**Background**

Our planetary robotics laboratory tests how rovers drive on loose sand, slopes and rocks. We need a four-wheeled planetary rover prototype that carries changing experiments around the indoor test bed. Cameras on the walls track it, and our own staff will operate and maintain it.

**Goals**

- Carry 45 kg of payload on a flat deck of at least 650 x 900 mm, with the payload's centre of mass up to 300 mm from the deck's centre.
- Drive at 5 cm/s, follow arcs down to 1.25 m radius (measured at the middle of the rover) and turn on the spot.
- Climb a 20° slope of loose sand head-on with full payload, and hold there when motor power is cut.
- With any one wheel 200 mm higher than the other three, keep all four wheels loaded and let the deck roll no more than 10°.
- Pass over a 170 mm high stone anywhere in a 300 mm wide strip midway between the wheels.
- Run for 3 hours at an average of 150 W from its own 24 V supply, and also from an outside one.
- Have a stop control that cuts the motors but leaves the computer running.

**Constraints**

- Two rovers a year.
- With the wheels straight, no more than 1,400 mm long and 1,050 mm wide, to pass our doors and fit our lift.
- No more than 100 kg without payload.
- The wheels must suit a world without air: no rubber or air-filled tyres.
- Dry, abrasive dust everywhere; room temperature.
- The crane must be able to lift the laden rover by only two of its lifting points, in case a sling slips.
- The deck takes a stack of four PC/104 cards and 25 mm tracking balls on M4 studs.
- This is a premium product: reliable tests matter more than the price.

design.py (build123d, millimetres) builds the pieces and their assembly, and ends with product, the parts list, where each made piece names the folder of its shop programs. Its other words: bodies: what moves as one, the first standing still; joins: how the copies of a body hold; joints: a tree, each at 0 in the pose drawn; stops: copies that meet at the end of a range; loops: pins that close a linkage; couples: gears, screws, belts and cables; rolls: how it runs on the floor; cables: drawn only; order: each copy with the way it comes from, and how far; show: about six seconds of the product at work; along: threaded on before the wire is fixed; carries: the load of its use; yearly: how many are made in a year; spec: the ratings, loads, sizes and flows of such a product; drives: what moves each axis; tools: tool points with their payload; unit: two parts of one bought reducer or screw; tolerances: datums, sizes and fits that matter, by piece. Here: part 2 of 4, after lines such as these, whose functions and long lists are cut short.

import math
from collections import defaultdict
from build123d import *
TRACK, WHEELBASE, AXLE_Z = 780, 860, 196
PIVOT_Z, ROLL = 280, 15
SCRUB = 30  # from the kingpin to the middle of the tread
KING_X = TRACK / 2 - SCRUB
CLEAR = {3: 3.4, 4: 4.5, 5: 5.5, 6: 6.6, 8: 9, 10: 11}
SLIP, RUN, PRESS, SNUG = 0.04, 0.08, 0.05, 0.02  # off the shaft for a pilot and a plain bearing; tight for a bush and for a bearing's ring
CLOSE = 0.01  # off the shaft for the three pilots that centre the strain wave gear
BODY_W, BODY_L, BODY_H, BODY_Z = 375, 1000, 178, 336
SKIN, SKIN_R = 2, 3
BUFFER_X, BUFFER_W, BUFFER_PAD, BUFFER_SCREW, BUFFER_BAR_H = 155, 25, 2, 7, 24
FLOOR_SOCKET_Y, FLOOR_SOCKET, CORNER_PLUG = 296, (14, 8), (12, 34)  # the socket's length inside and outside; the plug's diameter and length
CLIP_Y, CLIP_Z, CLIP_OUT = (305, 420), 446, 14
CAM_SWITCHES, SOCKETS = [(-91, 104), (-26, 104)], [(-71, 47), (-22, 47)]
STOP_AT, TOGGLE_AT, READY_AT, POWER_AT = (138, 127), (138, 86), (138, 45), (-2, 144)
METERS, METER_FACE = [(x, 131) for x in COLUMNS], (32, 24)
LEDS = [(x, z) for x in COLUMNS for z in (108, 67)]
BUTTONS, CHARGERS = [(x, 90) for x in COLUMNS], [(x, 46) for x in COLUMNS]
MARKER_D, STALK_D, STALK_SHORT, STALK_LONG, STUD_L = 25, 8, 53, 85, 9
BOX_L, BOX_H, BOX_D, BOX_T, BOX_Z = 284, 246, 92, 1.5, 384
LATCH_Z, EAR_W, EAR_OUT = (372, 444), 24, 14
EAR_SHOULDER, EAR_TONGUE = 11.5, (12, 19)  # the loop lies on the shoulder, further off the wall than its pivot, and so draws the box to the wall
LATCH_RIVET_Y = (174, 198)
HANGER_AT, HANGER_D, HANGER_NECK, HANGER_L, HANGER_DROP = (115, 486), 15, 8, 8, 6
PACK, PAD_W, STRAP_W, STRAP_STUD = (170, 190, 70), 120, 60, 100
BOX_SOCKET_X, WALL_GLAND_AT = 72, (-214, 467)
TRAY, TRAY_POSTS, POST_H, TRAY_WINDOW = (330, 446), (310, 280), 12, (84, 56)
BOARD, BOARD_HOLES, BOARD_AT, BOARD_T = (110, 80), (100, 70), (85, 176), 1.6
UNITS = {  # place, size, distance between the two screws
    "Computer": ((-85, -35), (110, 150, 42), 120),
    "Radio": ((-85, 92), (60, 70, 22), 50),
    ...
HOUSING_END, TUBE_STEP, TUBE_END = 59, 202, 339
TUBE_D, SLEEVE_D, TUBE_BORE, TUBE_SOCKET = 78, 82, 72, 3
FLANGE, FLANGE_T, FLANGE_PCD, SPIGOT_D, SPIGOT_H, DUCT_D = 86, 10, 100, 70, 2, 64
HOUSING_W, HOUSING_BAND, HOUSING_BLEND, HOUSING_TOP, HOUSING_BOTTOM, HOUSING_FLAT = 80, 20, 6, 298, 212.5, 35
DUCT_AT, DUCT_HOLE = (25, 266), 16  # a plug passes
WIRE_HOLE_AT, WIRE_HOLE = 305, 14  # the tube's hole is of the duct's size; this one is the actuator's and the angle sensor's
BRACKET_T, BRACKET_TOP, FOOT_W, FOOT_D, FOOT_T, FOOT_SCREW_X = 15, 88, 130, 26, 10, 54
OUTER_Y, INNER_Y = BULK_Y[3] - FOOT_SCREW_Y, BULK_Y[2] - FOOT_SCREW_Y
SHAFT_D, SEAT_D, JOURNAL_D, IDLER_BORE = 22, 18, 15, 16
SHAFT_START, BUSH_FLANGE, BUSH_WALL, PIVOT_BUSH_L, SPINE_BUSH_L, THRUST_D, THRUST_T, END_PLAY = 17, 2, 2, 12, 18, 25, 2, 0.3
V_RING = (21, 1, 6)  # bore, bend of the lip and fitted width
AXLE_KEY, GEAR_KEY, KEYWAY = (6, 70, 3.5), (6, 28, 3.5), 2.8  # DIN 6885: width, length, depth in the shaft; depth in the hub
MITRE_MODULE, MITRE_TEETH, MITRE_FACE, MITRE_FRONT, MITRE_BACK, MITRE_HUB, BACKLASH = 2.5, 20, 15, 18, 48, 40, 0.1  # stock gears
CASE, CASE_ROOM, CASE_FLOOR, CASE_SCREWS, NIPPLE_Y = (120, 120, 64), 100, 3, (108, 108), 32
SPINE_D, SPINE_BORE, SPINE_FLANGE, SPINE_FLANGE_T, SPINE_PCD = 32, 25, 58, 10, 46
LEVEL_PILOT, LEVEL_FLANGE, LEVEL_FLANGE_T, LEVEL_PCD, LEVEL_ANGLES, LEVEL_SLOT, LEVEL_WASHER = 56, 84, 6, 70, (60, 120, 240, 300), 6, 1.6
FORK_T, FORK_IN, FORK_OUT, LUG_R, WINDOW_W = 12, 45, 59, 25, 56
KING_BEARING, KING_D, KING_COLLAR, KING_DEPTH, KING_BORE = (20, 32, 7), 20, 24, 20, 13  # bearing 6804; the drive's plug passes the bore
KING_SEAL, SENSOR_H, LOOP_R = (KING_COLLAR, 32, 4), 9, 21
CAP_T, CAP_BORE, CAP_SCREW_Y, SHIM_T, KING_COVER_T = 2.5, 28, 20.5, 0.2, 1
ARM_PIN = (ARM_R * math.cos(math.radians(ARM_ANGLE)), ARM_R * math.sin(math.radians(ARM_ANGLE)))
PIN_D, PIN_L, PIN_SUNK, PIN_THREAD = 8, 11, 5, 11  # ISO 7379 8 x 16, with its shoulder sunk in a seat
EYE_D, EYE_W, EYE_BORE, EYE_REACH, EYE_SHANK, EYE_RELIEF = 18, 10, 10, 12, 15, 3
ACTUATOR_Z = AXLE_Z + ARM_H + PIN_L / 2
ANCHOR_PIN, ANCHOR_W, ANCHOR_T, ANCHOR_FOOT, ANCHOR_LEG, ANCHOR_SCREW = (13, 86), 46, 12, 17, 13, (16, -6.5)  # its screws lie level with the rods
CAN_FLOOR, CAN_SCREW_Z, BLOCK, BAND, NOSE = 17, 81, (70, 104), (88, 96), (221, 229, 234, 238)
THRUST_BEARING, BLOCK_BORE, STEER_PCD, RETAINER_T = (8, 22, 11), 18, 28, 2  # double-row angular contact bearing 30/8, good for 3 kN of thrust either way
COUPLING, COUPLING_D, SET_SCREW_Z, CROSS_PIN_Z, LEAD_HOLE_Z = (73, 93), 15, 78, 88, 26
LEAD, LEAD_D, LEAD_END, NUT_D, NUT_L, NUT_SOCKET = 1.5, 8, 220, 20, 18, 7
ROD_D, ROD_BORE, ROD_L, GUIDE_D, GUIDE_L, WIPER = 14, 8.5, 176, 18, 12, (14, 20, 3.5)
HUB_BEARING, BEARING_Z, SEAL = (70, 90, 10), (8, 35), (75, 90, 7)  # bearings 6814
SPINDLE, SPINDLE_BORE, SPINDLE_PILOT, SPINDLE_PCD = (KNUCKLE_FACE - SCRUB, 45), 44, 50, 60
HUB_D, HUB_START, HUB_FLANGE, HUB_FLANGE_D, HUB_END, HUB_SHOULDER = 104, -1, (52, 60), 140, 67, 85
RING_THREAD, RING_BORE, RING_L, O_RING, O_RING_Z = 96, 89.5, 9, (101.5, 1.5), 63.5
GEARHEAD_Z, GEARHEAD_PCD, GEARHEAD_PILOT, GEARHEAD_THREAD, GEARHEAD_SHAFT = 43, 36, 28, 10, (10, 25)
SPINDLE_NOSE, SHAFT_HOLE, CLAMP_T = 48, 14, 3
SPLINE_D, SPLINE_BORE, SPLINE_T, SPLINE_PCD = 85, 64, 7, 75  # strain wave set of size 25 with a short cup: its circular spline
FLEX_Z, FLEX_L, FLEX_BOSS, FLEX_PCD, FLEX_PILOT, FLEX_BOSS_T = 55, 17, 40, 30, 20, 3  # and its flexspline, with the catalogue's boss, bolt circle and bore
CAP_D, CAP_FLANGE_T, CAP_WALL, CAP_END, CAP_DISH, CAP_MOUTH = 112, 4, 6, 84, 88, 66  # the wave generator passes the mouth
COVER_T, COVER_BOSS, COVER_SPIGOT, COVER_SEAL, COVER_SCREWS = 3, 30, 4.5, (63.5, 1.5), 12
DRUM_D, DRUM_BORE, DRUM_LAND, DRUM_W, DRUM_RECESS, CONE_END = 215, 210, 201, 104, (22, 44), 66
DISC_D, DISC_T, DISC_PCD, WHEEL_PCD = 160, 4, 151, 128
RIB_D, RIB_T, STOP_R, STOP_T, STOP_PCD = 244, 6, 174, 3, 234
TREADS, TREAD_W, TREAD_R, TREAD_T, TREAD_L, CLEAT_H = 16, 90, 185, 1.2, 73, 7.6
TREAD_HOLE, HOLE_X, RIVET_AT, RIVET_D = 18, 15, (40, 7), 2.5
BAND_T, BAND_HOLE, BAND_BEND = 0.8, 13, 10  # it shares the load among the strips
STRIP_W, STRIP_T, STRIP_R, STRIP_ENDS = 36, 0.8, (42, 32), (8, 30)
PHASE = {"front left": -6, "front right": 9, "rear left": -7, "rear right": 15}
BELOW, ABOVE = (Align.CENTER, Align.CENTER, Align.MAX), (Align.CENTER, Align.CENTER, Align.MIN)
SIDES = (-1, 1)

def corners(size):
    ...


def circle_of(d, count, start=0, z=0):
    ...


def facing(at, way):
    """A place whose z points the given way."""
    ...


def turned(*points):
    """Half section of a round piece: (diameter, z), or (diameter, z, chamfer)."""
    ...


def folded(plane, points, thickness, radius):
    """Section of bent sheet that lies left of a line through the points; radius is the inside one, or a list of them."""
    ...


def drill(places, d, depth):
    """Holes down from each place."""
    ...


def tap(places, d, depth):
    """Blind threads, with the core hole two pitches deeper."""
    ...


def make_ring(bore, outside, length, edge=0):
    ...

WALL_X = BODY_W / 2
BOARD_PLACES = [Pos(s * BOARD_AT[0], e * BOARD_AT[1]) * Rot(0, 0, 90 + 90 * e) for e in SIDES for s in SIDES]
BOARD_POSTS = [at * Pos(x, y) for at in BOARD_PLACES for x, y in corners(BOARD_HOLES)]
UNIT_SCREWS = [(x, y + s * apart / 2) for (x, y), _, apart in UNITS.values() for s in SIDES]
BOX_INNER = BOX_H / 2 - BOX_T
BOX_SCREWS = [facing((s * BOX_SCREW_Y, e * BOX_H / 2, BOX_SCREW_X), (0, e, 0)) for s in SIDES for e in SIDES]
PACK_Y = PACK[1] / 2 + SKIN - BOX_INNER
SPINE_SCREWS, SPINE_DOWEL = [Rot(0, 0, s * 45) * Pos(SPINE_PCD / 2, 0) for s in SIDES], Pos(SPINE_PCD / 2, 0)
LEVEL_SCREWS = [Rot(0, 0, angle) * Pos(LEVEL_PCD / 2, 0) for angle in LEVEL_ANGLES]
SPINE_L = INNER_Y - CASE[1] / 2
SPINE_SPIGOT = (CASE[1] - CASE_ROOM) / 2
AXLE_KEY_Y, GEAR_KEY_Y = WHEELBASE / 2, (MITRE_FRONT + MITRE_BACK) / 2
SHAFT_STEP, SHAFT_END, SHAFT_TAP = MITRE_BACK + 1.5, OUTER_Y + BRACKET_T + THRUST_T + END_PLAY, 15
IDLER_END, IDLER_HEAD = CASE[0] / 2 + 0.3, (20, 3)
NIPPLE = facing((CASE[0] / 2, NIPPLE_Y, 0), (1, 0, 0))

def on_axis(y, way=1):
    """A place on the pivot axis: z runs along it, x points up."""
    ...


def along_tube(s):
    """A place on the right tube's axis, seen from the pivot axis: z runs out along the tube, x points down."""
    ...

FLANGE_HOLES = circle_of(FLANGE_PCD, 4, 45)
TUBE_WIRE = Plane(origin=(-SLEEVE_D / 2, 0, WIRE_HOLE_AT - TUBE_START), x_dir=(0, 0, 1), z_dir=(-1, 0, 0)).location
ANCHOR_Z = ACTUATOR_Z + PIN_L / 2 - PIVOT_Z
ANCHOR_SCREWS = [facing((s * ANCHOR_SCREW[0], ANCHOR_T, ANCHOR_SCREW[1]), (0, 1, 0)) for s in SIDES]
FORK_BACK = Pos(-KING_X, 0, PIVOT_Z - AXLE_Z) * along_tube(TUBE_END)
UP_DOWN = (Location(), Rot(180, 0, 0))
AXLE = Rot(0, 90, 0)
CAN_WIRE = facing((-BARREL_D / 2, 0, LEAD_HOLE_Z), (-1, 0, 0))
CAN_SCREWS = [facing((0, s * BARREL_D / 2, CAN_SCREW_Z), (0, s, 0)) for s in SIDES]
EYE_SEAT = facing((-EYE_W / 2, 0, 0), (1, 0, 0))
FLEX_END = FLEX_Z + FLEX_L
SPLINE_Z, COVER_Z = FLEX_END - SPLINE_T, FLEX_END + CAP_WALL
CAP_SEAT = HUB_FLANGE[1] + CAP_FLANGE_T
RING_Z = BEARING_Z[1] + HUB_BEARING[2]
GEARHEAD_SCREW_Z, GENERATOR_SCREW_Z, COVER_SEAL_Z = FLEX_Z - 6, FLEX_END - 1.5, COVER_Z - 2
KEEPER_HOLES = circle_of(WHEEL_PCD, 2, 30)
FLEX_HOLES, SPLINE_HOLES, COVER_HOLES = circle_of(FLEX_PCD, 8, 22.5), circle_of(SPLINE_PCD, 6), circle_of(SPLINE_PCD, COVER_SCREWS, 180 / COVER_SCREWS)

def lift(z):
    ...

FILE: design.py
def make_drive_housing():
    """The bearing seats and the flexspline's pilot are one turned surface; the gearmotor sits inside."""
    (start, end), pilot, top, recess = SPINDLE, FLEX_PILOT - CLOSE, FLEX_Z + FLEX_BOSS_T - 0.5, GEARHEAD_Z + 2.5
    with BuildPart() as p:
        revolve(turned((SPINDLE_BORE, start - 2, 0.5), (SPINDLE_PILOT - SLIP, start - 2, 0.5), (SPINDLE_PILOT - SLIP, start), (SEAL[0], start, 0.3), (SEAL[0], BEARING_Z[0], 0.6),
                       (HUB_BEARING[0], BEARING_Z[0]), (HUB_BEARING[0], end, 0.5), (SPINDLE_NOSE, end), (SPINDLE_NOSE, FLEX_Z, 0.5), (pilot, FLEX_Z), (pilot, top, 0.5),
                       (SHAFT_HOLE, top), (SHAFT_HOLE, recess), (GEARHEAD_PILOT, recess), (GEARHEAD_PILOT, GEARHEAD_Z, 0.4), (SPINDLE_BORE, GEARHEAD_Z)), Axis.Z)
        drill(circle_of(SPINDLE_PCD, 4, 45, end), CLEAR[5], end - start)
        drill(circle_of(GEARHEAD_PCD, 4, 0, FLEX_Z), CLEAR[4], FLEX_Z - GEARHEAD_Z)
        drill(circle_of(GEARHEAD_PCD, 4, 0, FLEX_Z), 7.6, FLEX_Z - GEARHEAD_SCREW_Z)
        tap([at * lift(FLEX_Z) for at in FLEX_HOLES], 4, 6.5)
    return p.part


def make_bearing_clamp():  # it holds the inner rings, under the heads of the housing's screws
    with BuildPart() as p:
        add(make_ring(SPINDLE_NOSE + 0.4, SEAL[0], CLAMP_T))
        drill(circle_of(SPINDLE_PCD, 4, 45, CLAMP_T), CLEAR[5], CLAMP_T)
    return p.part


def make_inner_spacer():  # both spacers are faced as a pair to suit their bearings
    return make_ring(HUB_BEARING[0] + 0.2, SEAL[0], BEARING_Z[1] - BEARING_Z[0] - HUB_BEARING[2], 0.3)


def make_outer_spacer():
    return make_ring(HUB_SHOULDER, HUB_BEARING[1] - 0.2, BEARING_Z[1] - BEARING_Z[0] - HUB_BEARING[2], 0.3)


def make_output_hub():
    bore, spigot, groove, seal = HUB_BEARING[1], HUB_D - CLOSE, O_RING[0], HUB_START + SEAL[2]
    with BuildPart() as p:
        revolve(turned((SEAL[1], HUB_START, 0.6), (HUB_D, HUB_START, 1), (HUB_D, HUB_FLANGE[0]), (HUB_FLANGE_D, HUB_FLANGE[0], 0.5), (HUB_FLANGE_D, HUB_FLANGE[1], 0.5), (spigot, HUB_FLANGE[1]),
                       (spigot, O_RING_Z - 1), (groove, O_RING_Z - 1), (groove, O_RING_Z + 1), (spigot, O_RING_Z + 1), (spigot, HUB_END, 0.8),
                       (RING_THREAD + 0.4, HUB_END), (RING_THREAD + 0.4, RING_Z + RING_L + 1), (RING_THREAD, RING_Z + RING_L + 1), (RING_THREAD, RING_Z - 0.5), (RING_THREAD - 1, RING_Z - 0.5), (RING_THREAD - 1, RING_Z - 2.5),
                       (bore, RING_Z - 2.5, 0.5), (bore, BEARING_Z[0]), (HUB_SHOULDER, BEARING_Z[0]), (HUB_SHOULDER, seal), (SEAL[1], seal)), Axis.Z)
        drill(circle_of(WHEEL_PCD, 6, 0, HUB_FLANGE[1]), 6, HUB_FLANGE[1] - HUB_FLANGE[0])
        drill([at * Pos(0, 0, HUB_FLANGE[1]) for at in KEEPER_HOLES], 4, HUB_FLANGE[1] - HUB_FLANGE[0])
    return p.part


def make_ring_nut():
    with BuildPart() as p:
        revolve(turned((HUB_SHOULDER, 0), (RING_THREAD, 0, 0.8), (RING_THREAD, RING_L, 0.8), (RING_BORE, RING_L), (RING_BORE, 2), (HUB_SHOULDER, 2)), Axis.Z)
        with Locations((0, 0, RING_L)):
            Box(RING_THREAD + 2, 6, 2.5, align=BELOW, mode=Mode.SUBTRACT)
    return p.part


def make_hub_cap():
    """It carries the circular spline, which drives the wheel; that seat and the hub's are bored together."""
    boss, register, room = CAP_D - SLIP, SPLINE_D + CLOSE, HUB_END + 1
    with BuildPart() as p:
        revolve(turned((HUB_D, HUB_FLANGE[1], 0.8), (HUB_FLANGE_D, HUB_FLANGE[1], 0.3), (HUB_FLANGE_D, CAP_SEAT, 0.3), (boss, CAP_SEAT), (boss, CAP_END, 2), (CAP_DISH, CAP_END, 1),
                       (CAP_DISH, COVER_Z), (CAP_MOUTH, COVER_Z, 0.8), (CAP_MOUTH, FLEX_END), (register, FLEX_END), (register, room, 0.5), (HUB_D, room)), Axis.Z)
        drill([at * lift(COVER_Z) for at in SPLINE_HOLES + COVER_HOLES], 4, CAP_WALL)
        drill(circle_of(WHEEL_PCD, 6, 0, CAP_SEAT), CLEAR[6], CAP_FLANGE_T)
        with Locations(*[at * lift(CAP_SEAT) for at in KEEPER_HOLES]):
            CounterSinkHole(CLEAR[4] / 2, 9.2 / 2, CAP_FLANGE_T, 90)
    return p.part


def make_hub_cover():
    """It shuts the cap once the wave generator is in and the mesh has been seen to be even."""
    spigot, groove, rim, foot, face = CAP_MOUTH - RUN, COVER_SEAL[0], CAP_DISH - 0.4, COVER_Z - COVER_SPIGOT, COVER_Z + COVER_T
    with BuildPart() as p:
        revolve(turned((0, foot), (spigot, foot, 0.5), (spigot, COVER_SEAL_Z - 1), (groove, COVER_SEAL_Z - 1), (groove, COVER_SEAL_Z + 1), (spigot, COVER_SEAL_Z + 1), (spigot, COVER_Z),
                       (rim, COVER_Z, 0.3), (rim, face, 0.3), (COVER_BOSS, face), (COVER_BOSS, CAP_END, 1.5), (0, CAP_END)), Axis.Z)
        drill([at * lift(face) for at in COVER_HOLES], CLEAR[4], COVER_T)
    return p.part


# Wheel

DRUM_HOLES = [Rot(0, 0, k * 360 / TREADS) * facing((DRUM_D / 2, 0, s * HOLE_X), (1, 0, 0)) for k in range(TREADS) for s in SIDES]
STOP_SCREWS = circle_of(STOP_PCD, 4, 180 / TREADS)
RIVET_HOLES = corners((2 * RIVET_AT[0], 2 * RIVET_AT[1]))


def make_wheel_drum():
    edge, rib, lip, (near, far) = DRUM_W / 2, -STOP_T / 2, HUB_FLANGE_D + 2, DRUM_RECESS
    with BuildPart() as p:
        revolve(turned((DRUM_BORE, -edge), (DRUM_D, -edge, 0.5), (DRUM_D, rib - RIB_T), (RIB_D, rib - RIB_T, 0.5), (RIB_D, rib, 0.5), (DRUM_D, rib), (DRUM_D, edge - 2),
                       (DISC_D + 6, CONE_END), (DISC_D, CONE_END, 0.4), (DISC_D, CAP_SEAT), (lip, CAP_SEAT), (lip, CAP_SEAT - 7), (DISC_D + 12, CAP_SEAT - 7),
                       (DRUM_LAND, edge - 4), (DRUM_LAND, far), (DRUM_BORE, far), (DRUM_BORE, near), (DRUM_LAND, near), (DRUM_LAND, -HOLE_X - 6), (DRUM_BORE, -HOLE_X - 11)), Axis.Z)
        drill(DRUM_HOLES, 5, 9)
        drill(circle_of(DISC_PCD, 6, 30, CAP_SEAT), 4, 7)
        drill([at * Pos(0, 0, rib) for at in STOP_SCREWS], 4, RIB_T)
    return p.part


def make_hub_disc():
    with BuildPart() as p:
        revolve(turned((CAP_D, 0, 0.5), (DISC_D - SLIP, 0, 0.4), (DISC_D - SLIP, DISC_T, 0.8), (CAP_D, DISC_T)), Axis.Z)
        drill(circle_of(WHEEL_PCD, 6, 0, DISC_T), CLEAR[6], DISC_T)
        drill(circle_of(DISC_PCD, 6, 30, DISC_T), CLEAR[4], DISC_T)
    return p.part


def make_stop_disc():
    with BuildPart() as p:
        with BuildSketch() as rim:
            RegularPolygon(STOP_R, TREADS, major_radius=False, rotation=180 / TREADS)
            fillet(rim.vertices(), BAND_BEND)
            Circle(DRUM_D / 2 + 0.2, mode=Mode.SUBTRACT)
            with PolarLocations((STOP_R + RIB_D / 2) / 2, TREADS, 180 / TREADS):
                SlotOverall(44, 36, rotation=90, mode=Mode.SUBTRACT)
        extrude(amount=STOP_T / 2, both=True)
        drill([at * Pos(0, 0, STOP_T / 2) for at in STOP_SCREWS], CLEAR[4], STOP_T)
    return p.part


def make_spring_strip():
    """Half a hoop from the drum (z = 0) to the tread; x runs along the wheel axis."""
    top, out = TREAD_R - BAND_T - DRUM_D / 2, TREAD_W / 2 + STRIP_R[1] + STRIP_T
    with BuildPart() as p:
        extrude(folded(Plane.XZ, [(STRIP_ENDS[0], 0), (out, 0), (out, top), (STRIP_ENDS[1], top)], STRIP_T, STRIP_R), STRIP_W / 2, both=True)
        drill([(HOLE_X, 0, STRIP_T)], CLEAR[5], STRIP_T)
        drill([(RIVET_AT[0], s * RIVET_AT[1], top) for s in SIDES], RIVET_D + 0.1, STRIP_T)
    return p.part


def make_tread_plate():
    with BuildPart() as p:
        extrude(folded(Plane.YZ, [(-TREAD_L / 2 + 0.5, 0), (TREAD_L / 2, 0), (TREAD_L / 2, CLEAT_H)], TREAD_T, TREAD_T), TREAD_W / 2, both=True)
        drill([(s * HOLE_X, 0, TREAD_T) for s in SIDES], TREAD_HOLE, TREAD_T)
        drill([(x, y, TREAD_T) for x, y in RIVET_HOLES], RIVET_D + 0.1, TREAD_T)
    return p.part


def make_tread_band():
    """Half of the band that links the plates; it begins and ends under the middle of one."""
    pitch, flats = 360 / TREADS, [Rot(k * 360 / TREADS, 0, 0) * Pos(0, 0, TREAD_R) for k in range(TREADS // 2 + 1)]
    half = TREAD_R * math.tan(math.radians(pitch / 2))
    line = [flats[0] * Pos(0, -0.2), *[at * Pos(0, -half) for at in flats[:-1]], flats[-1] * Pos(0, 0.2)]
    with BuildPart() as p:
        extrude(folded(Plane.YZ, [(at.position.Y, at.position.Z) for at in line], BAND_T, BAND_BEND), TREAD_W / 2, both=True)
        drill([at * Pos(s * HOLE_X, 0, 0) for at in flats for s in SIDES], BAND_HOLE, BAND_T)
        drill([at * Pos(x, y) for at in flats for x, y in RIVET_HOLES], RIVET_D + 0.1, BAND_T)
    return p.part


# Bought parts

CAP_HEAD = {3: (5.5, 2.5), 4: (7, 3), 5: (8.5, 4), 6: (10, 5), 8: (13, 6)}  # head, key
BUTTON_HEAD = {3: (5.7, 1.65, 2), 4: (7.6, 2.2, 2.5), 5: (9.5, 2.75, 3), 6: (10.5, 3.3, 4)}  # head, height, key


def make_round(*points):
    with BuildPart() as p:
        revolve(turned(*points), Axis.Z)
    return p.part


def socketed(points, key, top, depth):
    socket = Plane.XY.offset(top) * Face(Wire.make_polygon([at.position for at in circle_of(key / math.cos(math.pi / 6), 6)]))
    with BuildPart() as p:
        revolve(turned(*points), Axis.Z)
        extrude(socket, depth, dir=(0, 0, -1), mode=Mode.SUBTRACT)
    return p.part


def make_cap_screw(d, length):
    head, key = CAP_HEAD[d]
    return socketed([(0, -length), (d, -length), (d, 0), (head, 0), (head, d, d / 10), (0, d)], key, d, 0.55 * d)


def make_button_screw(d, length):
    head, height, key = BUTTON_HEAD[d]
    return socketed([(0, -length), (d, -length), (d, 0), (head, 0), (0.9 * head, 0.4 * height), (0.5 * head, height), (0, height)], key, height, 0.6 * height)


def make_washer_screw():
    head, key = CAP_HEAD[6]
    top = LEVEL_WASHER + 6
    return socketed([(0, LEVEL_WASHER - 16), (6, LEVEL_WASHER - 16), (6, 0), (12, 0), (12, LEVEL_WASHER), (head, LEVEL_WASHER), (head, top, 0.6), (0, top)], key, top, 3.3)


def make_countersunk_screw():
    return socketed([(0, -10), (4, -10), (4, -2.48), (8.96, 0), (0, 0)], 2.5, 0, 1.5)


def make_set_screw(length):
    return socketed([(0, -length), (4, -length, 0.45), (4, 0), (0, 0)], 2, 0, 1.9)


def make_shoulder_screw():
    shoulder = PIN_L + PIN_SUNK
    return socketed([(0, -shoulder - PIN_THREAD), (6, -shoulder - PIN_THREAD), (6, -shoulder), (PIN_D - 0.03, -shoulder), (PIN_D - 0.03, 0), (13, 0), (13, 5.5, 0.5), (0, 5.5)], 4, 5.5, 3)


def make_nut(d, across, height, insert=0):
    with BuildPart() as p:
        with BuildSketch():
            RegularPolygon(across / 2, 6, major_radius=False)
        extrude(amount=height)
        if insert:
            Cylinder(0.46 * across, height + insert, align=ABOVE)
        Hole(d / 2)
    return p.part


def make_rivet(d, grip):
    head, rise = 1.75 * d, 0.6 * d
    return make_round((0, -grip - rise), (head / 2, -grip - 0.8 * rise), (head, -grip), (d, -grip), (d, 0), (head, 0), (head / 2, 0.8 * rise), (0, rise))


def make_clinch_nut(d, shank, body):
    return make_round((d, -0.9), (shank, -0.9), (shank, 0), (body, 0), (body, 2), (d, 2))


def make_pillar(length):
    with BuildPart() as p:
        with BuildSketch():
            RegularPolygon(2.5, 6, major_radius=False)
        extrude(amount=length)
        Cylinder(1.5, 6, align=BELOW)
        drill([(0, 0, length)], 3, 7)
    return p.part


def make_key(width, length, _):
    with BuildPart() as p:
        with BuildSketch(Plane.YZ):
            SlotOverall(length - 0.1, width - 0.02, rotation=90)
        extrude(amount=width)
    return p.part


def make_inner_ring(bore, outside, width):
    return make_ring(bore, bore + 0.32 * (outside - bore), width)


def make_outer_ring(bore, outside, width):
    shield, lip = bore + 0.32 * (outside - bore) + 0.2, outside - 0.3 * (outside - bore)
    return make_round((shield, 0.3), (lip, 0.3), (lip, 0), (outside, 0), (outside, width), (lip, width), (lip, width - 0.3), (shield, width - 0.3))


def make_lip_seal(bore, outside, width):
    return make_round((bore + 2, 0), (outside, 0), (outside, width), (outside - 2, width), (outside - 2, 1.2), (bore + 3, 1.2), (bore + 3, width - 1), (bore, width - 1.5), (bore, width - 2))


def make_o_ring(bore, cord):
    with BuildPart() as p:
        Torus((bore + cord) / 2, cord / 2)
    return p.part


def make_v_ring():
    """Drawn free: it is stretched onto the shaft, and its lip is bent back by the bush's flange at z = 0."""
    bore, lip, width = V_RING
    return make_round((bore, 2), (bore + 6.5, -lip), (bore + 8, -lip), (bore + 4, 2.3), (bore + 9, 2.6), (bore + 7, width), (bore, width))


def make_nipple():
    with BuildPart() as p:
        with BuildSketch():
            RegularPolygon(3.5, 6, major_radius=False)
        extrude(amount=3)
        revolve(turned((0, -5.5), (6, -5.5, 0.5), (6, 3), (4.5, 6), (6.5, 7.5), (6.5, 8.5), (4, 10), (0, 10)), Axis.Z)
    return p.part


def mitre_gear(phase, bore):
    """Straight mitre gear whose apex lies at the origin; the teeth follow the involute of the back cone."""
    pitch = MITRE_MODULE * MITRE_TEETH / 2
    cone, virtual, pressure = pitch * math.sqrt(2), pitch * math.sqrt(2), math.radians(20)
    involute = lambda a: math.tan(a) - a
    base, flank = virtual * math.cos(pressure), []
    for rise in (-1.25, -0.7, 0, 0.5, 1):
        r = virtual + rise * MITRE_MODULE
        half = (math.pi * MITRE_MODULE / 2 - BACKLASH / 2) / (2 * virtual) + involute(pressure) - involute(math.acos(min(base / r, 1)))
        flank.append((math.tan(math.pi / 4 + math.atan(rise * MITRE_MODULE / cone)), half * math.sqrt(2)))
    tooth = [(r, -a) for r, a in flank] + flank[::-1]
    outline = [(r * math.cos(a + t), r * math.sin(a + t)) for k in range(MITRE_TEETH) for t in [(k + phase) * 2 * math.pi / MITRE_TEETH] for r, a in tooth]
    toe, heel = (cone - MITRE_FACE) * math.sqrt(2), cone * math.sqrt(2)
    with BuildPart() as p:
        add(Solid.make_loft([Wire.make_polygon([(x * z, y * z, z) for x, y in outline]) for z in (12, MITRE_BACK + 1)], ruled=True))
        revolve(turned((0, MITRE_FRONT), (2 * (toe - MITRE_FRONT), MITRE_FRONT), (2 * (toe - 14), 14), (2 * (heel - 14), 14), (2 * (heel - 28), 28), (MITRE_HUB, 28), (MITRE_HUB, MITRE_BACK), (0, MITRE_BACK)), Axis.Z, mode=Mode.INTERSECT)
        drill([(0, 0, MITRE_BACK)], bore, MITRE_BACK)
    return p.part


def make_shaft_gear():
    with BuildPart() as p:
        add(mitre_gear(0, SEAT_D))
        Box(SEAT_D + 2 * KEYWAY, GEAR_KEY[0], MITRE_BACK, align=ABOVE, mode=Mode.SUBTRACT)
    return p.part


def make_idler_gear():
    return mitre_gear(0.5, IDLER_BORE)


def make_gearhead(d, length, pilot, shaft, pcd, screw, start):
    """Its face lies on z = 0."""
    with BuildPart() as p:
        revolve(turned((0, -length), (d, -length, 0.5), (d, 0, 0.5), (pilot, 0), (pilot, 2), (shaft + 0.1, 2), (shaft + 0.1, -12), (0, -12)), Axis.Z)
        drill(circle_of(pcd, 4, start), screw, GEARHEAD_THREAD)
    return p.part


def make_motor_shaft(d, length, screw=0):
    with BuildPart() as p:
        revolve(turned((0, -12), (d, -12), (d, length, 0.3), (0, length)), Axis.Z)
        with Locations((d / 2 - 1, 0, 4)):
            Box(2, d, length, align=(Align.MIN, Align.CENTER, Align.MIN), mode=Mode.SUBTRACT)
        if screw:
            drill([(0, 0, length)], screw, 9)
    return p.part


def make_can(d, length):
    return make_round((0, -length), (d, -length, 1), (d, 0, 0.5), (0, 0))


def make_circular_spline():
    with BuildPart() as p:
        add(make_ring(SPLINE_BORE, SPLINE_D, SPLINE_T, 0.3))
        drill([at * lift(SPLINE_T) for at in SPLINE_HOLES], CLEAR[4], SPLINE_T)
    return p.part


def make_flexspline():
    outside, inside, rim, boss, (under, over) = SPLINE_BORE - 0.2, SPLINE_BORE - 1.6, FLEX_END - 0.5, FLEX_Z + FLEX_BOSS_T, (FLEX_Z + 0.8, FLEX_Z + 1.5)
    with BuildPart() as p:
        revolve(turned((FLEX_PILOT, FLEX_Z), (FLEX_BOSS, FLEX_Z), (FLEX_BOSS, under), (outside, under), (outside, rim), (inside, rim), (inside, over), (FLEX_BOSS, over), (FLEX_BOSS, boss), (FLEX_PILOT, boss)), Axis.Z)
        drill([at * lift(boss) for at in FLEX_HOLES], CLEAR[4], FLEX_BOSS_T)
    return p.part


def make_wave_generator():
    (shaft, length), low, high, rim = GEARHEAD_SHAFT, SPLINE_Z + 0.5, FLEX_END - 0.5, SPLINE_BORE - 1.8
    hub = GEARHEAD_Z + length - 5
    with BuildPart() as p:
        revolve(turned((CLEAR[4], hub), (20, hub), (20, low + 2), (46, low + 2), (46, low), (rim, low, 0.3), (rim, high, 0.3), (46, high), (46, GENERATOR_SCREW_Z), (CLEAR[4], GENERATOR_SCREW_Z)), Axis.Z)
        with BuildSketch(Plane.XY.offset(hub)):
            Circle(shaft / 2 + 0.01)
            with Locations((shaft / 2 - 0.99, 0)):
                Rectangle(2, shaft, align=(Align.MIN, Align.CENTER), mode=Mode.SUBTRACT)
        extrude(amount=5, mode=Mode.SUBTRACT)
    return p.part


def make_lead_screw():
    start, collar = COUPLING[0] + 11, BLOCK[1]
    with BuildPart() as p:
        revolve(turned((0, start), (LEAD_D, start, 0.3), (LEAD_D, collar), (11, collar), (11, collar + 3), (LEAD_D, collar + 3), (LEAD_D, LEAD_END, 0.8), (0, LEAD_END)), Axis.Z)
        drill([facing((LEAD_D / 2, 0, CROSS_PIN_Z), (1, 0, 0))], 3, LEAD_D)
    return p.part


def make_lead_nut():
    return make_round((LEAD_D + 0.1, NUT_SOCKET - NUT_L), (NUT_D, NUT_SOCKET - NUT_L, 0.5), (NUT_D, NUT_SOCKET, 0.5), (ROD_D, NUT_SOCKET), (ROD_D, 0), (LEAD_D + 0.1, 0))


def make_angle_sensor():
    with BuildPart() as p:
        with BuildSketch():
            SlotOverall(2 * LUG_R + 1, 14, rotation=90)
        extrude(amount=2.5)
        revolve(turned((0, 0), (30, 0), (30, SENSOR_H, 1.5), (0, SENSOR_H)), Axis.Z)
        drill([(0, 0, SENSOR_H)], WIRE_HOLE, SENSOR_H)
        drill([(0, s * CAP_SCREW_Y, 2.5) for s in SIDES], CLEAR[4], 2.5)
    return p.part


def make_buffer():
    with BuildPart() as p:
        Box(BUFFER_W, BUFFER_W, BUFFER_PAD, align=BELOW)
    return p.part


def make_lead_bush(hole, *leads):
    """Slit, so that it goes round leads whose plugs have passed its hole; each lead is a diameter and a place on x."""
    with BuildPart() as p:
        revolve(turned((0, -5), (hole, -5, 0.5), (hole, 0), (hole + 3, 0), (hole + 3, 2, 0.8), (0, 2)), Axis.Z)
        for d, x in leads:
            drill([(x, 0, 2)], d, 7)
    return p.part


def make_floor_socket():
    """It goes through the floor from inside, and its nut lies underneath."""
    inside, outside = FLOOR_SOCKET
    return make_round((0, -SKIN - inside), (16, -SKIN - inside, 1), (16, -SKIN), (12, -SKIN), (12, outside, 0.5), (9, outside), (9, 0), (0, 0))


def make_cable_clip():
    with BuildPart() as p:
        Box(12, 12, CLIP_OUT + 6, align=ABOVE)
        drill([FLIP], 4, 8)
        drill([facing((0, 6, CLIP_OUT), (0, 1, 0))], 6, 12)
        with Locations((0, 0, CLIP_OUT)):
            Box(4, 12, 6, align=ABOVE, mode=Mode.SUBTRACT)
    return p.part


def make_gland(d, across, dome, height):
    with BuildPart() as p:
        with BuildSketch():
            RegularPolygon(across / 2, 6, major_radius=False)
        extrude(amount=3.5)
        revolve(turned((0, -8), (d, -8), (d, 5.5), (dome, 5.5), (dome, height - 6), (d, height), (0, height)), Axis.Z)
        Hole(0.27 * d)
    return p.part


def make_lifting_eye():
    with BuildPart() as p:
        revolve(turned((0, -22), (10, -22, 1), (10, 0), (25, 0), (25, 5), (17, 11), (0, 11)), Axis.Z)
        with Locations((0, 0, 30)):
            Torus(19, 5.5, rotation=(90, 0, 0))
    return p.part


def make_marker_ball():
    with BuildPart() as p:
        with Locations((0, 0, MARKER_D / 2 - 0.5)):
            Sphere(MARKER_D / 2)
        split(bisect_by=Plane.XY)
        Cylinder(2, STUD_L, align=BELOW)
    return p.part


def make_latch():
    """Toggle latch on a wall at z = 0; x runs from the box's end, and its loop lies round the tray's ear."""
    start = LATCH_RIVET_Y[0] - BOX_L / 2 - 8
    with BuildPart() as p:
        with Locations((start + 20, 0, 0)):
            Box(40, 16, 1.5, align=ABOVE)
        with BuildSketch(Plane.XZ):
            Polygon((start, 1.5), (start + 42, 1.5), (start + 42, 4), (start + 14, 11), (start, 11), align=None)
        extrude(amount=8, both=True)
        with Locations((start + 21, 0, 1.5)):
            Box(44, 13, 12, align=ABOVE, mode=Mode.SUBTRACT)
        with Locations((start + 20, 0, 7)):
            Box(12, 16, 3, align=ABOVE)
        with BuildLine(Pos(EAR_OUT - SKIN - 1.5, 0, EAR_SHOULDER + 2.1) * Rot(0, 11, 0)) as loop:
            FilletPolyline((0, -9.2), (36, -9.2), (36, 9.2), (0, 9.2), radius=2.5, close=True)
        with BuildSketch(Plane(origin=loop.line @ 0, z_dir=loop.line % 0)):
            Circle(1.5)
        sweep(path=loop.line)
        drill([(y - BOX_L / 2, 0, 1.5) for y in LATCH_RIVET_Y], 3.1, 1.5)
    return p.part


def make_battery():
    with BuildPart() as p:
        Box(*PACK, align=ABOVE)
        fillet(p.edges(), 4)
    return p.part


def make_battery_pad():
    with BuildPart() as p:
        Box(PAD_W, 2 * (BOX_INNER - SKIN) - PACK[1], PACK[2] - 10, align=(Align.CENTER, Align.MIN, Align.MIN))
    return p.part


def make_unit(name):
    """A cased unit with two M4 inserts in its base, and two rows of terminals on top."""
    _, (width, length, height), apart = UNITS[name]
    with BuildPart() as p:
        with BuildSketch():
            RectangleRounded(width, length, 3)
        extrude(amount=height - 6)
        with Locations((0, 0, height - 6)), GridLocations(10, length - 14, int(width // 10) - 1, 2):
            Box(7, 8, 6, align=ABOVE)
        drill([Pos(0, s * apart / 2) * Rot(180, 0, 0) for s in SIDES], 4, 8)
    return p.part


def make_card(holes):
    with BuildPart() as p:
        Box(holes[0] + 10, holes[1] + 10, BOARD_T, align=ABOVE)
        drill([(x, y, BOARD_T) for x, y in corners(holes)], 3.2, BOARD_T)
    return p.part


def make_card_parts():
    """Bus connector, plugs and chips of a stacking card, on their carrier."""
    with BuildPart() as p:
        Box(66, 70, 1, align=ABOVE)
        for at, size in (((0, 38), (62, 10, 11)), ((-16, -38), (30, 9, 9)), ((18, -38), (22, 9, 7)), ((37, 0), (9, 52, 9)), ((-37, 4), (9, 36, 9)), ((-6, 0), (28, 28, 8)), ((20, 14), (12, 16, 3))):
            with Locations(at):
                Box(*size, align=ABOVE)
    return p.part


def make_inertial_unit():
    with BuildPart() as p:
        with BuildSketch():
            RectangleRounded(34, 56, 3)
        extrude(amount=24)
        with Locations((0, -28, 13)):
            Cylinder(6, 12, rotation=(90, 0, 0))
    return p.part


def make_switch_frame():
    with BuildPart() as p:
        with BuildSketch():
            RectangleRounded(48, 48, 4)
        extrude(amount=8)
        with BuildSketch(Plane.XY.offset(8)):
            RectangleRounded(43, 43, 2)
        extrude(amount=-1, mode=Mode.SUBTRACT)
        Cylinder(11, 12, align=BELOW)
        drill([(0, 0, 8)], 6, 12)
    return p.part


def make_switch_plate():
    with BuildPart() as p:
        with BuildSketch():
            RectangleRounded(43, 43, 2)
            Circle(4, mode=Mode.SUBTRACT)
        extrude(amount=1)
    return p.part


def make_switch_knob():
    with BuildPart() as p:
        revolve(turned((0, -11), (6, -11), (6, 0), (25, 0), (23, 9, 1), (0, 9)), Axis.Z)
        with BuildSketch(Plane.XY.offset(3)) as lever:
            Polygon((-11, -5.5), (29, -4), (29, 4), (-11, 5.5), align=None)
            fillet(lever.vertices(), 3)
        extrude(amount=17)
    return p.part


def make_switch_block():
    with BuildPart() as p:
        with BuildSketch():
            RectangleRounded(43, 43, 6)
        extrude(amount=-56)
        drill([(0, 0)], 22, 11)
    return p.part


def make_panel_part(thread, behind, *front):
    """A round part for a hole in the panel: its thread, its length behind, and its outline in front as (diameter, z)."""
    return make_round((0, -behind), (thread, -behind, 0.5), (thread, 0), *front)


def make_dome(d, base, height):
    with BuildPart() as p:
        with BuildSketch(Plane.XZ):
            with BuildLine():
                Polyline((0, height), (0, 0), (d / 2, 0), (d / 2, base))
                RadiusArc((d / 2, base), (0, height), -((d / 2) ** 2 + (height - base) ** 2) / (2 * (height - base)))
            make_face()
        revolve(axis=Axis.Z)
    return p.part


def make_round_socket():
    return make_panel_part(22, 20, (31, 0), (31, 3), (26, 3), (26, 12), (20, 12), (20, 2), (0, 2))


def make_toggle():
    with BuildPart() as p:
        add(make_panel_part(8, 22, (12, 0), (12, 2), (8, 2), (8, 7), (0, 7)))
        with Locations(Pos(0, 0, 5) * Rot(0, 22, 0)):
            Cone(1.4, 2, 15, align=ABOVE)
    return p.part


def make_voltmeter():
    with BuildPart() as p:
        Box(*METER_FACE, 2, align=ABOVE)
        Cylinder(11, 30, align=BELOW)
    return p.part


# Where each copy lies, on which body, and in which order it goes in

PLACES, BODIES, JOINS = defaultdict(list), defaultdict(list, frame=[]), []
HERE, FLIP, UP, DOWN = Location(), Rot(180, 0, 0), (0, 0, 1), (0, 0, -1)
CORNERS = {"front left": (-1, -1), "front right": (1, -1), "rear left": (-1, 1), "rear right": (1, 1)}
ENDS = {"front": -1, "rear": 1}
NAMED = {}  # the copies that joints, drives and stops refer to


def toward(frame, way):
    return [round(v, 6) for v in (frame * Pos(*way)).position - frame.position]

class Bench:
    """A group that is put together by itself, in its own frame."""

    def __init__(self, name, frame=HERE, body="frame"):
        self.name, self.frame, self.body, self.steps = name, frame, body, []

    def place(self, piece, at=HERE, body=None):
        PLACES[piece].append(self.frame * at)
        BODIES[body or self.body].append(f"{piece}-{len(PLACES[piece])}")
        return f"{piece}-{len(PLACES[piece])}"

    def put(self, copies, way=UP, travel=60):
        self.steps.append({"put": list(copies), "from": toward(self.frame, way), "travel": travel})
        return copies

    def fit(self, piece, places=HERE, way=UP, travel=60, body=None):
        """Each copy comes in along its own way; those that come from one side share a step."""
        sides = defaultdict(list)
        for at in places if isinstance(places, list) else [places]:
            sides[tuple(toward(at, way))].append(self.place(piece, at, body))
        return [copy for side, copies in sides.items() for copy in self.put(copies, side, travel)]

    def slip_in(self, piece, places, draw):
        """Screws round a tube come in from the side, and then along their axes."""
        middle = sum((at.position for at in places), Vector()) / len(places)
        for at in places:
            aside = toward(self.frame, tuple((at.position - middle).normalized() * 150))
            self.steps.append({"put": [self.place(piece, at)], "path": [toward(self.frame * at, (0, 0, draw)), aside]})

    def take(self, group, way=UP, travel=120, drop=0):
        """With a drop, the group is hung up: it comes in that much too high."""
        way = toward(group.frame, way)
        moves = {"path": [[0, 0, drop], [travel * v for v in way]]} if drop else {"from": way, "travel": travel}
        self.steps += [{"group": group.name, "steps": group.steps}, {"put": [f"@{group.name}"], **moves}]

    def aside(self, name, at=HERE, body=None):
        return Bench(f"{self.name} {name}", self.frame * at, body or self.body)


def join(how, copies, other):
    JOINS.extend([copy, other, how] for copy in copies)


def bearing(bench, name, at, inner, outer, way=UP, travel=70):
    return bench.put([bench.place(f"{name} inner ring", at, inner), bench.place(f"{name} outer ring", at, outer)], toward(at, way), travel)


def build_hub_drive(leg, c):
    """Both splines are meshed first, and the wave generator goes in last, in view."""
    knuckle, wheel, rotor = f"{c} knuckle", f"{c} wheel", f"{c} rotor"
    drive = leg.aside("drive", Pos(SCRUB, 0, 0) * AXLE, knuckle)
    spin = Rot(0, 0, PHASE[c])
    motor = drive.aside("motor")
    motor.fit("Drive housing")
    unit = [motor.place(name, lift(GEARHEAD_Z - back)) for name, back in (("Drive gearhead", 0), ("Drive motor", 42), ("Drive brake", 68), ("Drive encoder", 82))]
    shaft = motor.place("Drive motor shaft", lift(GEARHEAD_Z), rotor)
    motor.put([*unit, shaft], DOWN, 90)
    motor.fit("Cap screw M4x12", circle_of(GEARHEAD_PCD, 4, 0, GEARHEAD_SCREW_Z))
    drive.take(motor, travel=130)
    hub = drive.aside("hub", spin, wheel)
    shell, = hub.fit("Output hub")
    join("press", hub.fit("Lip seal", lift(HUB_START), DOWN), shell)
    bearing(hub, "Wheel bearing", lift(BEARING_Z[0]), knuckle, wheel)
    hub.fit("Outer spacer", lift(BEARING_Z[0] + HUB_BEARING[2]))
    hub.fit("Inner spacer", lift(BEARING_Z[0] + HUB_BEARING[2]), body=knuckle)
    bearing(hub, "Wheel bearing", lift(BEARING_Z[1]), knuckle, wheel)
    hub.fit("Ring nut, thread lock", lift(RING_Z))
    hub.fit("Cap seal", lift(O_RING_Z))
    drive.take(hub)
    drive.fit("Bearing clamp", lift(SPINDLE[1]))
    drive.fit("Cap screw M5x60", circle_of(SPINDLE_PCD, 4, 45, SPINDLE[1] + CLAMP_T), travel=90)
    drive.fit("Flexspline")
    drive.fit("Cap screw M4x8, thread lock", [at * lift(FLEX_Z + FLEX_BOSS_T) for at in FLEX_HOLES])
    cap = drive.aside("cap", spin, wheel)
    cap.fit("Hub cap")
    spline, = cap.fit("Circular spline", lift(SPLINE_Z), DOWN)
    cap.fit("Cap screw M4x12", [at * lift(SPLINE_Z) * FLIP for at in SPLINE_HOLES])
    drive.take(cap)
    drive.fit("Countersunk screw M4x10", [spin * at * lift(CAP_SEAT) for at in KEEPER_HOLES], body=wheel)
    generator, = drive.fit("Wave generator", body=rotor)
    drive.fit("Button screw M4x10, thread lock", lift(GENERATOR_SCREW_Z), body=rotor)
    cover = drive.aside("cover", spin, wheel)
    cover.fit("Hub cover")
    cover.fit("Cover seal", lift(COVER_SEAL_Z), DOWN)
    drive.take(cover)
    drive.fit("Button screw M4x8, thread lock", [spin * at * lift(COVER_Z + COVER_T) for at in COVER_HOLES], body=wheel)
    leg.steps += drive.steps
    NAMED[c, "drive"], NAMED[c, "reducer"] = [unit[0], shaft], [generator, spline]


def build_wheel(rover, c, king):
    wheel = Bench(f"{c} wheel", king * Pos(SCRUB, 0, 0) * Rot(PHASE[c], 0, 0), f"{c} wheel")
    turns = [Rot(k * 360 / TREADS, 0, 0) for k in range(TREADS)]
    wheel.fit("Wheel drum", AXLE)
    wheel.fit("Stop disc", AXLE, travel=90)
    wheel.fit("Cap screw M4x8, thread lock", [AXLE * at * lift(STOP_T / 2) for at in STOP_SCREWS], travel=90)
    wheel.fit("Hub disc", AXLE * lift(CAP_SEAT))
    wheel.fit("Button screw M4x10, thread lock", [AXLE * at for at in circle_of(DISC_PCD, 6, 30, CAP_SEAT + DISC_T)])
    wheel.fit("Spring strip", [turn * lift(DRUM_D / 2) * Rot(0, 0, side) for side in (0, 180) for turn in turns], (1, 0, 0), 90)
    wheel.fit("Strip screw, thread lock", [turn * Pos(s * HOLE_X, 0, DRUM_D / 2 + STRIP_T) for turn in turns for s in SIDES], travel=100)
    for half in (HERE, FLIP):
        wheel.fit("Tread band", half, (0, -1, 0), 200)
    NAMED[c, "treads"] = wheel.fit("Tread plate", [turn * lift(TREAD_R) for turn in turns], travel=30)
    wheel.fit("Tread rivet", [turn * Pos(x, y, TREAD_R + TREAD_T) for turn in turns for x, y in RIVET_HOLES], travel=20)
    rover.take(wheel, (1, 0, 0), 200)
    bolts = Bench(c, wheel.frame * AXLE, wheel.body)
    bolts.fit("Cap screw M6x16", circle_of(WHEEL_PCD, 6, 0, CAP_SEAT + DISC_T))
    rover.steps += bolts.steps


def king_of(c):
    sx, sy = CORNERS[c]
    return Pos(sx * KING_X, sy * WHEELBASE / 2, AXLE_Z) * Rot(0, 0, 90 - 90 * sx)


def pins_of(c):
    """The actuator's rear pin, and its pin on the steering arm."""
    sx, sy = CORNERS[c]
    return Vector(sx * ANCHOR_PIN[0], sy * (WHEELBASE / 2 - ANCHOR_PIN[1]), ACTUATOR_Z), Vector(sx * (KING_X + ARM_PIN[0]), sy * (WHEELBASE / 2 - ARM_PIN[1]), ACTUATOR_Z)


def actuator_of(c):
    rear, front = pins_of(c)
    return Plane(origin=rear, x_dir=DOWN, z_dir=front - rear).location


def build_steering_head(axle, c):
    sx, sy = CORNERS[c]
    knuckle = f"{c} knuckle"
    head = Bench(f"{c} head", king_of(c), axle.body)
    fork, = head.fit("Steering fork")
    carrier, = head.fit("Knuckle", FLIP if sx == sy else HERE, (1, 0, 0), 80, knuckle)
    for side in UP_DOWN:
        pin, = head.fit("Kingpin", side, body=knuckle)
        join("press", [pin], carrier)
        join("press", head.fit("Kingpin seal", side * lift(FORK_IN + 1)), fork)
        for ring, seat in zip(bearing(head, "Kingpin bearing", side * lift(FORK_OUT - KING_BEARING[2]), knuckle, axle.body), (pin, fork)):
            join("press", [ring], seat)
        top = FORK_OUT + CAP_T
        if side is UP_DOWN[0]:
            head.fit("Kingpin cap", lift(FORK_OUT))
            join("glue", head.fit("Angle magnet", lift(FORK_OUT), body=knuckle), pin)
            sensor, = head.fit("Angle sensor", lift(top))
            head.fit("Cap screw M4x14", [Pos(0, s * CAP_SCREW_Y, top + 2.5) for s in SIDES])
        else:
            head.fit("Kingpin shim", side * lift(FORK_OUT))
            head.fit("Kingpin cap", side * lift(FORK_OUT + SHIM_T))
            head.fit("Kingpin cover", side * lift(top + SHIM_T))
            head.fit("Cap screw M4x12", [side * Pos(0, s * CAP_SCREW_Y, top + SHIM_T + KING_COVER_T) for s in SIDES])
    build_hub_drive(head, c)
    join("press", head.fit("Motor lead bush", lift(top + SENSOR_H)), sensor)
    axle.take(head, toward(FORK_BACK, UP))


def build_actuator(axle, c):
    rear, front = pins_of(c)
    span, rod, screw = (front - rear).length, f"{c} rod", f"{c} screw"
    rod_z = span - EYE_REACH - ROD_L
    act = Bench(f"{c} actuator", actuator_of(c), f"{c} actuator")
    act.fit("Bearing block")
    spindle = act.aside("spindle", body=screw)
    lead, = spindle.fit("Lead screw")
    bearing(spindle, "Screw bearing", lift(BLOCK[1] - THRUST_BEARING[2]), screw, act.body, DOWN)
    coupling, = spindle.fit("Coupling", way=DOWN)
    join("press", spindle.fit("Cross pin", facing((-7, 0, CROSS_PIN_Z), (1, 0, 0))), coupling)
    act.take(spindle)
    unit = [act.place(name, lift(BLOCK[0] - back)) for name, back in (("Steering gearhead", 0), ("Steering motor", 28), ("Steering encoder", 43))]
    shaft = act.place("Steering motor shaft", lift(BLOCK[0]), screw)
    act.put([*unit, shaft], DOWN)
    act.fit("Set screw M4x4, thread lock", facing((7, 0, SET_SCREW_Z), (1, 0, 0)), body=screw)
    act.fit("Bearing retainer", lift(BLOCK[1]), travel=130)
    act.fit("Cap screw M3x45", circle_of(STEER_PCD, 4, 45, BLOCK[1] + RETAINER_T), travel=160)
    can, = act.fit("Motor can", way=DOWN, travel=80)
    join("press", act.fit("Lead bush", CAN_WIRE), can)
    act.fit("Button screw M4x10, thread lock", CAN_SCREWS)
    join("press", act.fit("Eye bush", EYE_SEAT), can)
    nut, = act.fit("Lead nut, thread lock", lift(rod_z), travel=90, body=rod)
    act.fit("Push rod", lift(rod_z), travel=90, body=rod)
    act.fit("Barrel", travel=250)
    nose = act.aside("nose")
    cap, = nose.fit("Nose cap")
    join("press", nose.fit("Rod guide", lift(NOSE[0]), DOWN), cap)
    join("press", nose.fit("Rod wiper", lift(NOSE[3] - WIPER[2])), cap)
    act.take(nose)
    eye, = act.fit("Rod eye, thread lock", lift(span) * FLIP, DOWN, body=rod)
    join("press", act.fit("Eye bush", lift(span) * EYE_SEAT, body=rod), eye)
    axle.take(act, (0, -CORNERS[c][0] * CORNERS[c][1], 0))
    pins = Bench(c, body=axle.body)
    pins.fit("Shoulder screw, thread lock", Pos(rear) * FLIP * lift(PIN_L / 2))
    pins.fit("Shoulder screw, thread lock", Pos(front) * lift(PIN_L / 2), body=f"{c} knuckle")
    axle.steps += pins.steps
    NAMED[c, "steering"], NAMED[c, "lead"] = [unit[0], shaft], [lead, nut]


def build_axle(end):
    e = ENDS[end]
    axle = Bench(f"{end} axle", Pos(0, e * WHEELBASE / 2, PIVOT_Z) * Rot(0, 0, 90 + 90 * e), f"{end} axle")
    housing, = axle.fit("Axle housing")
    join("press", axle.fit("Duct bush", [Pos(s * DUCT_AT[0], 0, DUCT_AT[1] - PIVOT_Z) * on_axis(HOUSING_W / 2) * Rot(0, 0, 90 * s) for s in SIDES]), housing)
    anchor = Pos(0, HOUSING_W / 2, ANCHOR_Z)
    axle.fit("Anchor bracket", anchor, (0, 1, 0))
    axle.fit("Cap screw M6x20", [anchor * at for at in ANCHOR_SCREWS])
    for side, s in (("left", -1), ("right", 1)):
        turn = Rot(0, 0, 90 + 90 * s * e)
        root, tip = turn * along_tube(HOUSING_END), turn * along_tube(TUBE_END) * FLIP
        leg = axle.aside(f"{side} tube", root)
        tube, = leg.fit("Axle tube", lift(FLANGE_T - TUBE_SOCKET))
        join("weld", leg.fit("Tube flange", [HERE, lift(TUBE_END - HOUSING_END) * FLIP], DOWN), tube)  # TIG fillets, on a jig
        join("press", leg.fit("Duct bush", lift(FLANGE_T - TUBE_SOCKET) * TUBE_WIRE), tube)
        axle.take(leg)
        axle.slip_in("Cap screw M8x25", [root * at * lift(FLANGE_T) for at in FLANGE_HOLES], 30)
        build_steering_head(axle, f"{end} {side}")
        axle.slip_in("Cap screw M8x20", [tip * at * lift(FLANGE_T) for at in FLANGE_HOLES], 30)
        build_actuator(axle, f"{end} {side}")
        NAMED[f"{end} {side}", "tube"] = tube
    return axle


def build_chassis():
    chassis = Bench("chassis", lift(PIVOT_Z))
    outward = {end: Rot(0, 0, 90 - 90 * e) for end, e in ENDS.items()}
    along = lambda end, y: outward[end] * on_axis(y)
    across = lambda s, x=0: Plane(origin=(s * x, 0, 0), x_dir=UP, z_dir=(s, 0, 0)).location
    case, = chassis.fit("Gear case", FLIP)
    chassis.fit("Grease nipple", FLIP * NIPPLE)
    join("glue", chassis.fit("Thrust washer", [across(s, MITRE_BACK) for s in SIDES], DOWN, 20), case)
    for side, s in (("right", 1), ("left", -1)):  # one hand holds each idler in turn, while the other pushes the pin on into it
        NAMED[side, "gear"], = chassis.fit("Idler gear", across(s), (-1, 0, 0), 80, f"{side} idler")
    join("press", chassis.fit("Idler pin", across(1), travel=140), case)
    chassis.fit("Shaft cap", across(-1, IDLER_END))
    chassis.fit("Shaft screw, thread lock", across(-1, IDLER_END + CAP_T))
    for end in ENDS:
        axle, root = f"{end} axle", lift(CASE[1] / 2)
        spine = chassis.aside(f"{end} spine", along(end, 0))
        tube, = spine.fit("Spine tube", root)
        join("press", spine.fit("Spine bush", [root * lift(-SPINE_SPIGOT), root * lift(SPINE_L + BRACKET_T) * FLIP], DOWN), tube)
        join("press", spine.fit("Spine dowel", lift(INNER_Y - SPINE_FLANGE_T) * SPINE_DOWEL), tube)
        shaft, = spine.fit("Pivot shaft", travel=260, body=axle)
        spine.fit("Gear key", [Rot(0, 0, turn) * Pos(SEAT_D / 2 - GEAR_KEY[2], 0, GEAR_KEY_Y) for turn in (0, 180)], (1, 0, 0), body=axle)
        NAMED[end, "gear"], = spine.fit("Shaft gear", way=DOWN, body=axle)
        chassis.take(spine)
        chassis.fit("Level screw", [along(end, CASE[1] / 2 + LEVEL_FLANGE_T) * at for at in LEVEL_SCREWS], travel=200)
        chassis.fit("Inner bracket", outward[end] * Pos(0, INNER_Y, 0), (0, 1, 0), 300)
        chassis.fit("Cap screw M6x25", [along(end, INNER_Y + BRACKET_T) * at for at in SPINE_SCREWS])
        join("press", chassis.fit("V-ring", along(end, INNER_Y + BRACKET_T + BUSH_FLANGE), travel=280, body=axle), shaft)
        chassis.fit("Axle key", along(end, AXLE_KEY_Y) * Pos(SEAT_D / 2 - AXLE_KEY[2], 0), (1, 0, 0), body=axle)
        chassis.take(build_axle(end), (0, -1, 0), 200)
        hanger = chassis.aside(f"{end} hanger")
        outer, = hanger.fit("Outer bracket", outward[end] * Pos(0, OUTER_Y, 0))
        join("press", hanger.fit("Pivot bush", along(end, OUTER_Y), DOWN), outer)
        hanger.fit("Flange seal", along(end, OUTER_Y - BUSH_FLANGE / 2), DOWN)
        chassis.take(hanger, (0, ENDS[end], 0))
        chassis.fit("Pivot seal", along(end, OUTER_Y + (PIVOT_BUSH_L + BRACKET_T) / 2))
        chassis.fit("Thrust washer", along(end, OUTER_Y + BRACKET_T))
        chassis.fit("Shaft cap", along(end, SHAFT_END), body=axle)
        chassis.fit("Shaft screw, thread lock", along(end, SHAFT_END + CAP_T), body=axle)
    chassis.fit("Case lid", FLIP * lift(CASE[2] / 2 + SKIN))
    chassis.fit("Button screw M4x10, thread lock", [FLIP * Pos(x, y, CASE[2] / 2 + SKIN) for x, y in corners(CASE_SCREWS)])
    return chassis


PANEL = Pos(0, -BODY_L / 2, BODY_Z) * Rot(90, 0, 0)
END_COVER = Rot(0, 0, 180) * PANEL
TRAY_Z = BODY_Z + POST_H + SKIN
BOARD_Z = BODY_Z + POST_H + 8
HANGING_CAP = Pos(SOCKETS[0][0] - 5, SOCKETS[0][1] - 31, 4)


def mount(bench, piece, places, nut, wall=SKIN):
    """A part goes through its hole from the front, and takes its nut from behind."""
    places = [Pos(*at) if isinstance(at, tuple) else at for at in places]
    bench.fit(piece, places)
    bench.fit(nut, [at * lift(-wall) * FLIP for at in places])


def build_panel():
    panel = Bench("panel", PANEL)
    panel.fit("Switch panel")
    for at, turn in zip(CAM_SWITCHES, (0, -25)):
        panel.put([panel.place("Switch frame", Pos(*at)), panel.place("Switch plate", Pos(*at, 7)), panel.place("Switch knob", Pos(*at, 8) * Rot(0, 0, turn))])
        panel.fit("Switch contacts", Pos(*at, -SKIN), DOWN)
    panel.put([panel.place("Stop button", Pos(*STOP_AT)), panel.place("Stop button head", Pos(*STOP_AT, 18))])
    panel.fit("Ring nut M22", Pos(*STOP_AT, -SKIN) * FLIP)
    mount(panel, "Ready lamp", [READY_AT], "Ring nut M22")
    mount(panel, "Panel socket", SOCKETS[:1], "Ring nut M22")
    mount(panel, "Supply socket", SOCKETS[1:], "Ring nut M22")
    mount(panel, "Power lamp", [POWER_AT], "Thin nut M12")
    mount(panel, "Metal socket", CHARGERS, "Thin nut M12")
    mount(panel, "Indicator", [at for at in LEDS if at != LEDS[1]], "Thin nut M8")
    mount(panel, "Charge indicator", [LEDS[1]], "Thin nut M8")
    mount(panel, "Test button", BUTTONS, "Thin nut M8")
    mount(panel, "Toggle switch", [TOGGLE_AT], "Thin nut M8")
    mount(panel, "Voltmeter", METERS, "Ring nut M22")
    panel.fit("Panel plug", Pos(*SOCKETS[0], 3))
    panel.fit("Socket cap", [Pos(*SOCKETS[1], 3), HANGING_CAP])
    return panel


def build_tray():
    tray = Bench("tray", lift(TRAY_Z))
    plate, = tray.fit("Electronics tray", lift(-SKIN))
    join("press", tray.fit("Standoff M3x8", [at * lift(-SKIN) for at in BOARD_POSTS], DOWN), plate)
    tray.fit("Wheel controller", [at * lift(BOARD_Z - TRAY_Z) for at in BOARD_PLACES])
    tray.fit("Button screw M3x6, thread lock", [at * lift(BOARD_Z - TRAY_Z + BOARD_T) for at in BOARD_POSTS])
    for name, (at, _, _) in UNITS.items():
        tray.fit(name, Pos(*at))
    tray.fit("Button screw M4x8, thread lock", [Pos(x, y, -SKIN) * FLIP for x, y in UNIT_SCREWS])
    return tray


def box_of(s):
    return Plane(origin=(s * WALL_X, 0, BOX_Z), x_dir=(0, s, 0), z_dir=(s, 0, 0)).location


def build_battery_box(rover, s):
    box = Bench(f"battery box {(s + 3) // 2}", box_of(s))
    tray, = box.fit("Battery tray")
    join("press", box.fit("Clinch nut M4", [at * lift(-BOX_T - SKIN) * FLIP for at in BOX_SCREWS], travel=20), tray)
    join("press", box.fit("Stud M5x12", [Pos(e * STRAP_STUD, PACK_Y) for e in SIDES], DOWN), tray)
    box.fit("Battery", Pos(0, PACK_Y, SKIN), travel=90)
    join("glue", box.fit("Battery pad", Pos(0, PACK_Y + PACK[1] / 2, SKIN + 4), travel=90), tray)
    box.fit("Battery strap", Pos(0, PACK_Y, SKIN), travel=90)
    box.fit("Lock nut M5", [Pos(e * STRAP_STUD, PACK_Y, SKIN + BOX_T) for e in SIDES], travel=90)
    cover = box.aside("cover", Rot(0, 0, 90 - 90 * s))
    socket = facing((-BOX_L / 2, 0, BOX_SOCKET_X), (-1, 0, 0))
    cover.fit("Battery cover")
    mount(cover, "Battery socket", [socket], "Thin nut M18", BOX_T)
    box.take(cover)
    box.fit("Button screw M4x8, thread lock", BOX_SCREWS, travel=20)
    rover.take(box, drop=HANGER_DROP)
    latches = Bench("latches", box.frame)
    places = [Pos(e * BOX_L / 2, z - BOX_Z) * Rot(0, 0, 90 - 90 * e) for e in SIDES for z in LATCH_Z]
    latches.fit("Toggle latch", places)
    latches.fit("Latch rivet", [at * Pos(y - BOX_L / 2, 0, 1.5) for at in places for y in LATCH_RIVET_Y], travel=30)
    latches.fit("Battery plug", Rot(0, 0, 90 - 90 * s) * socket * lift(5))
    rover.steps += latches.steps
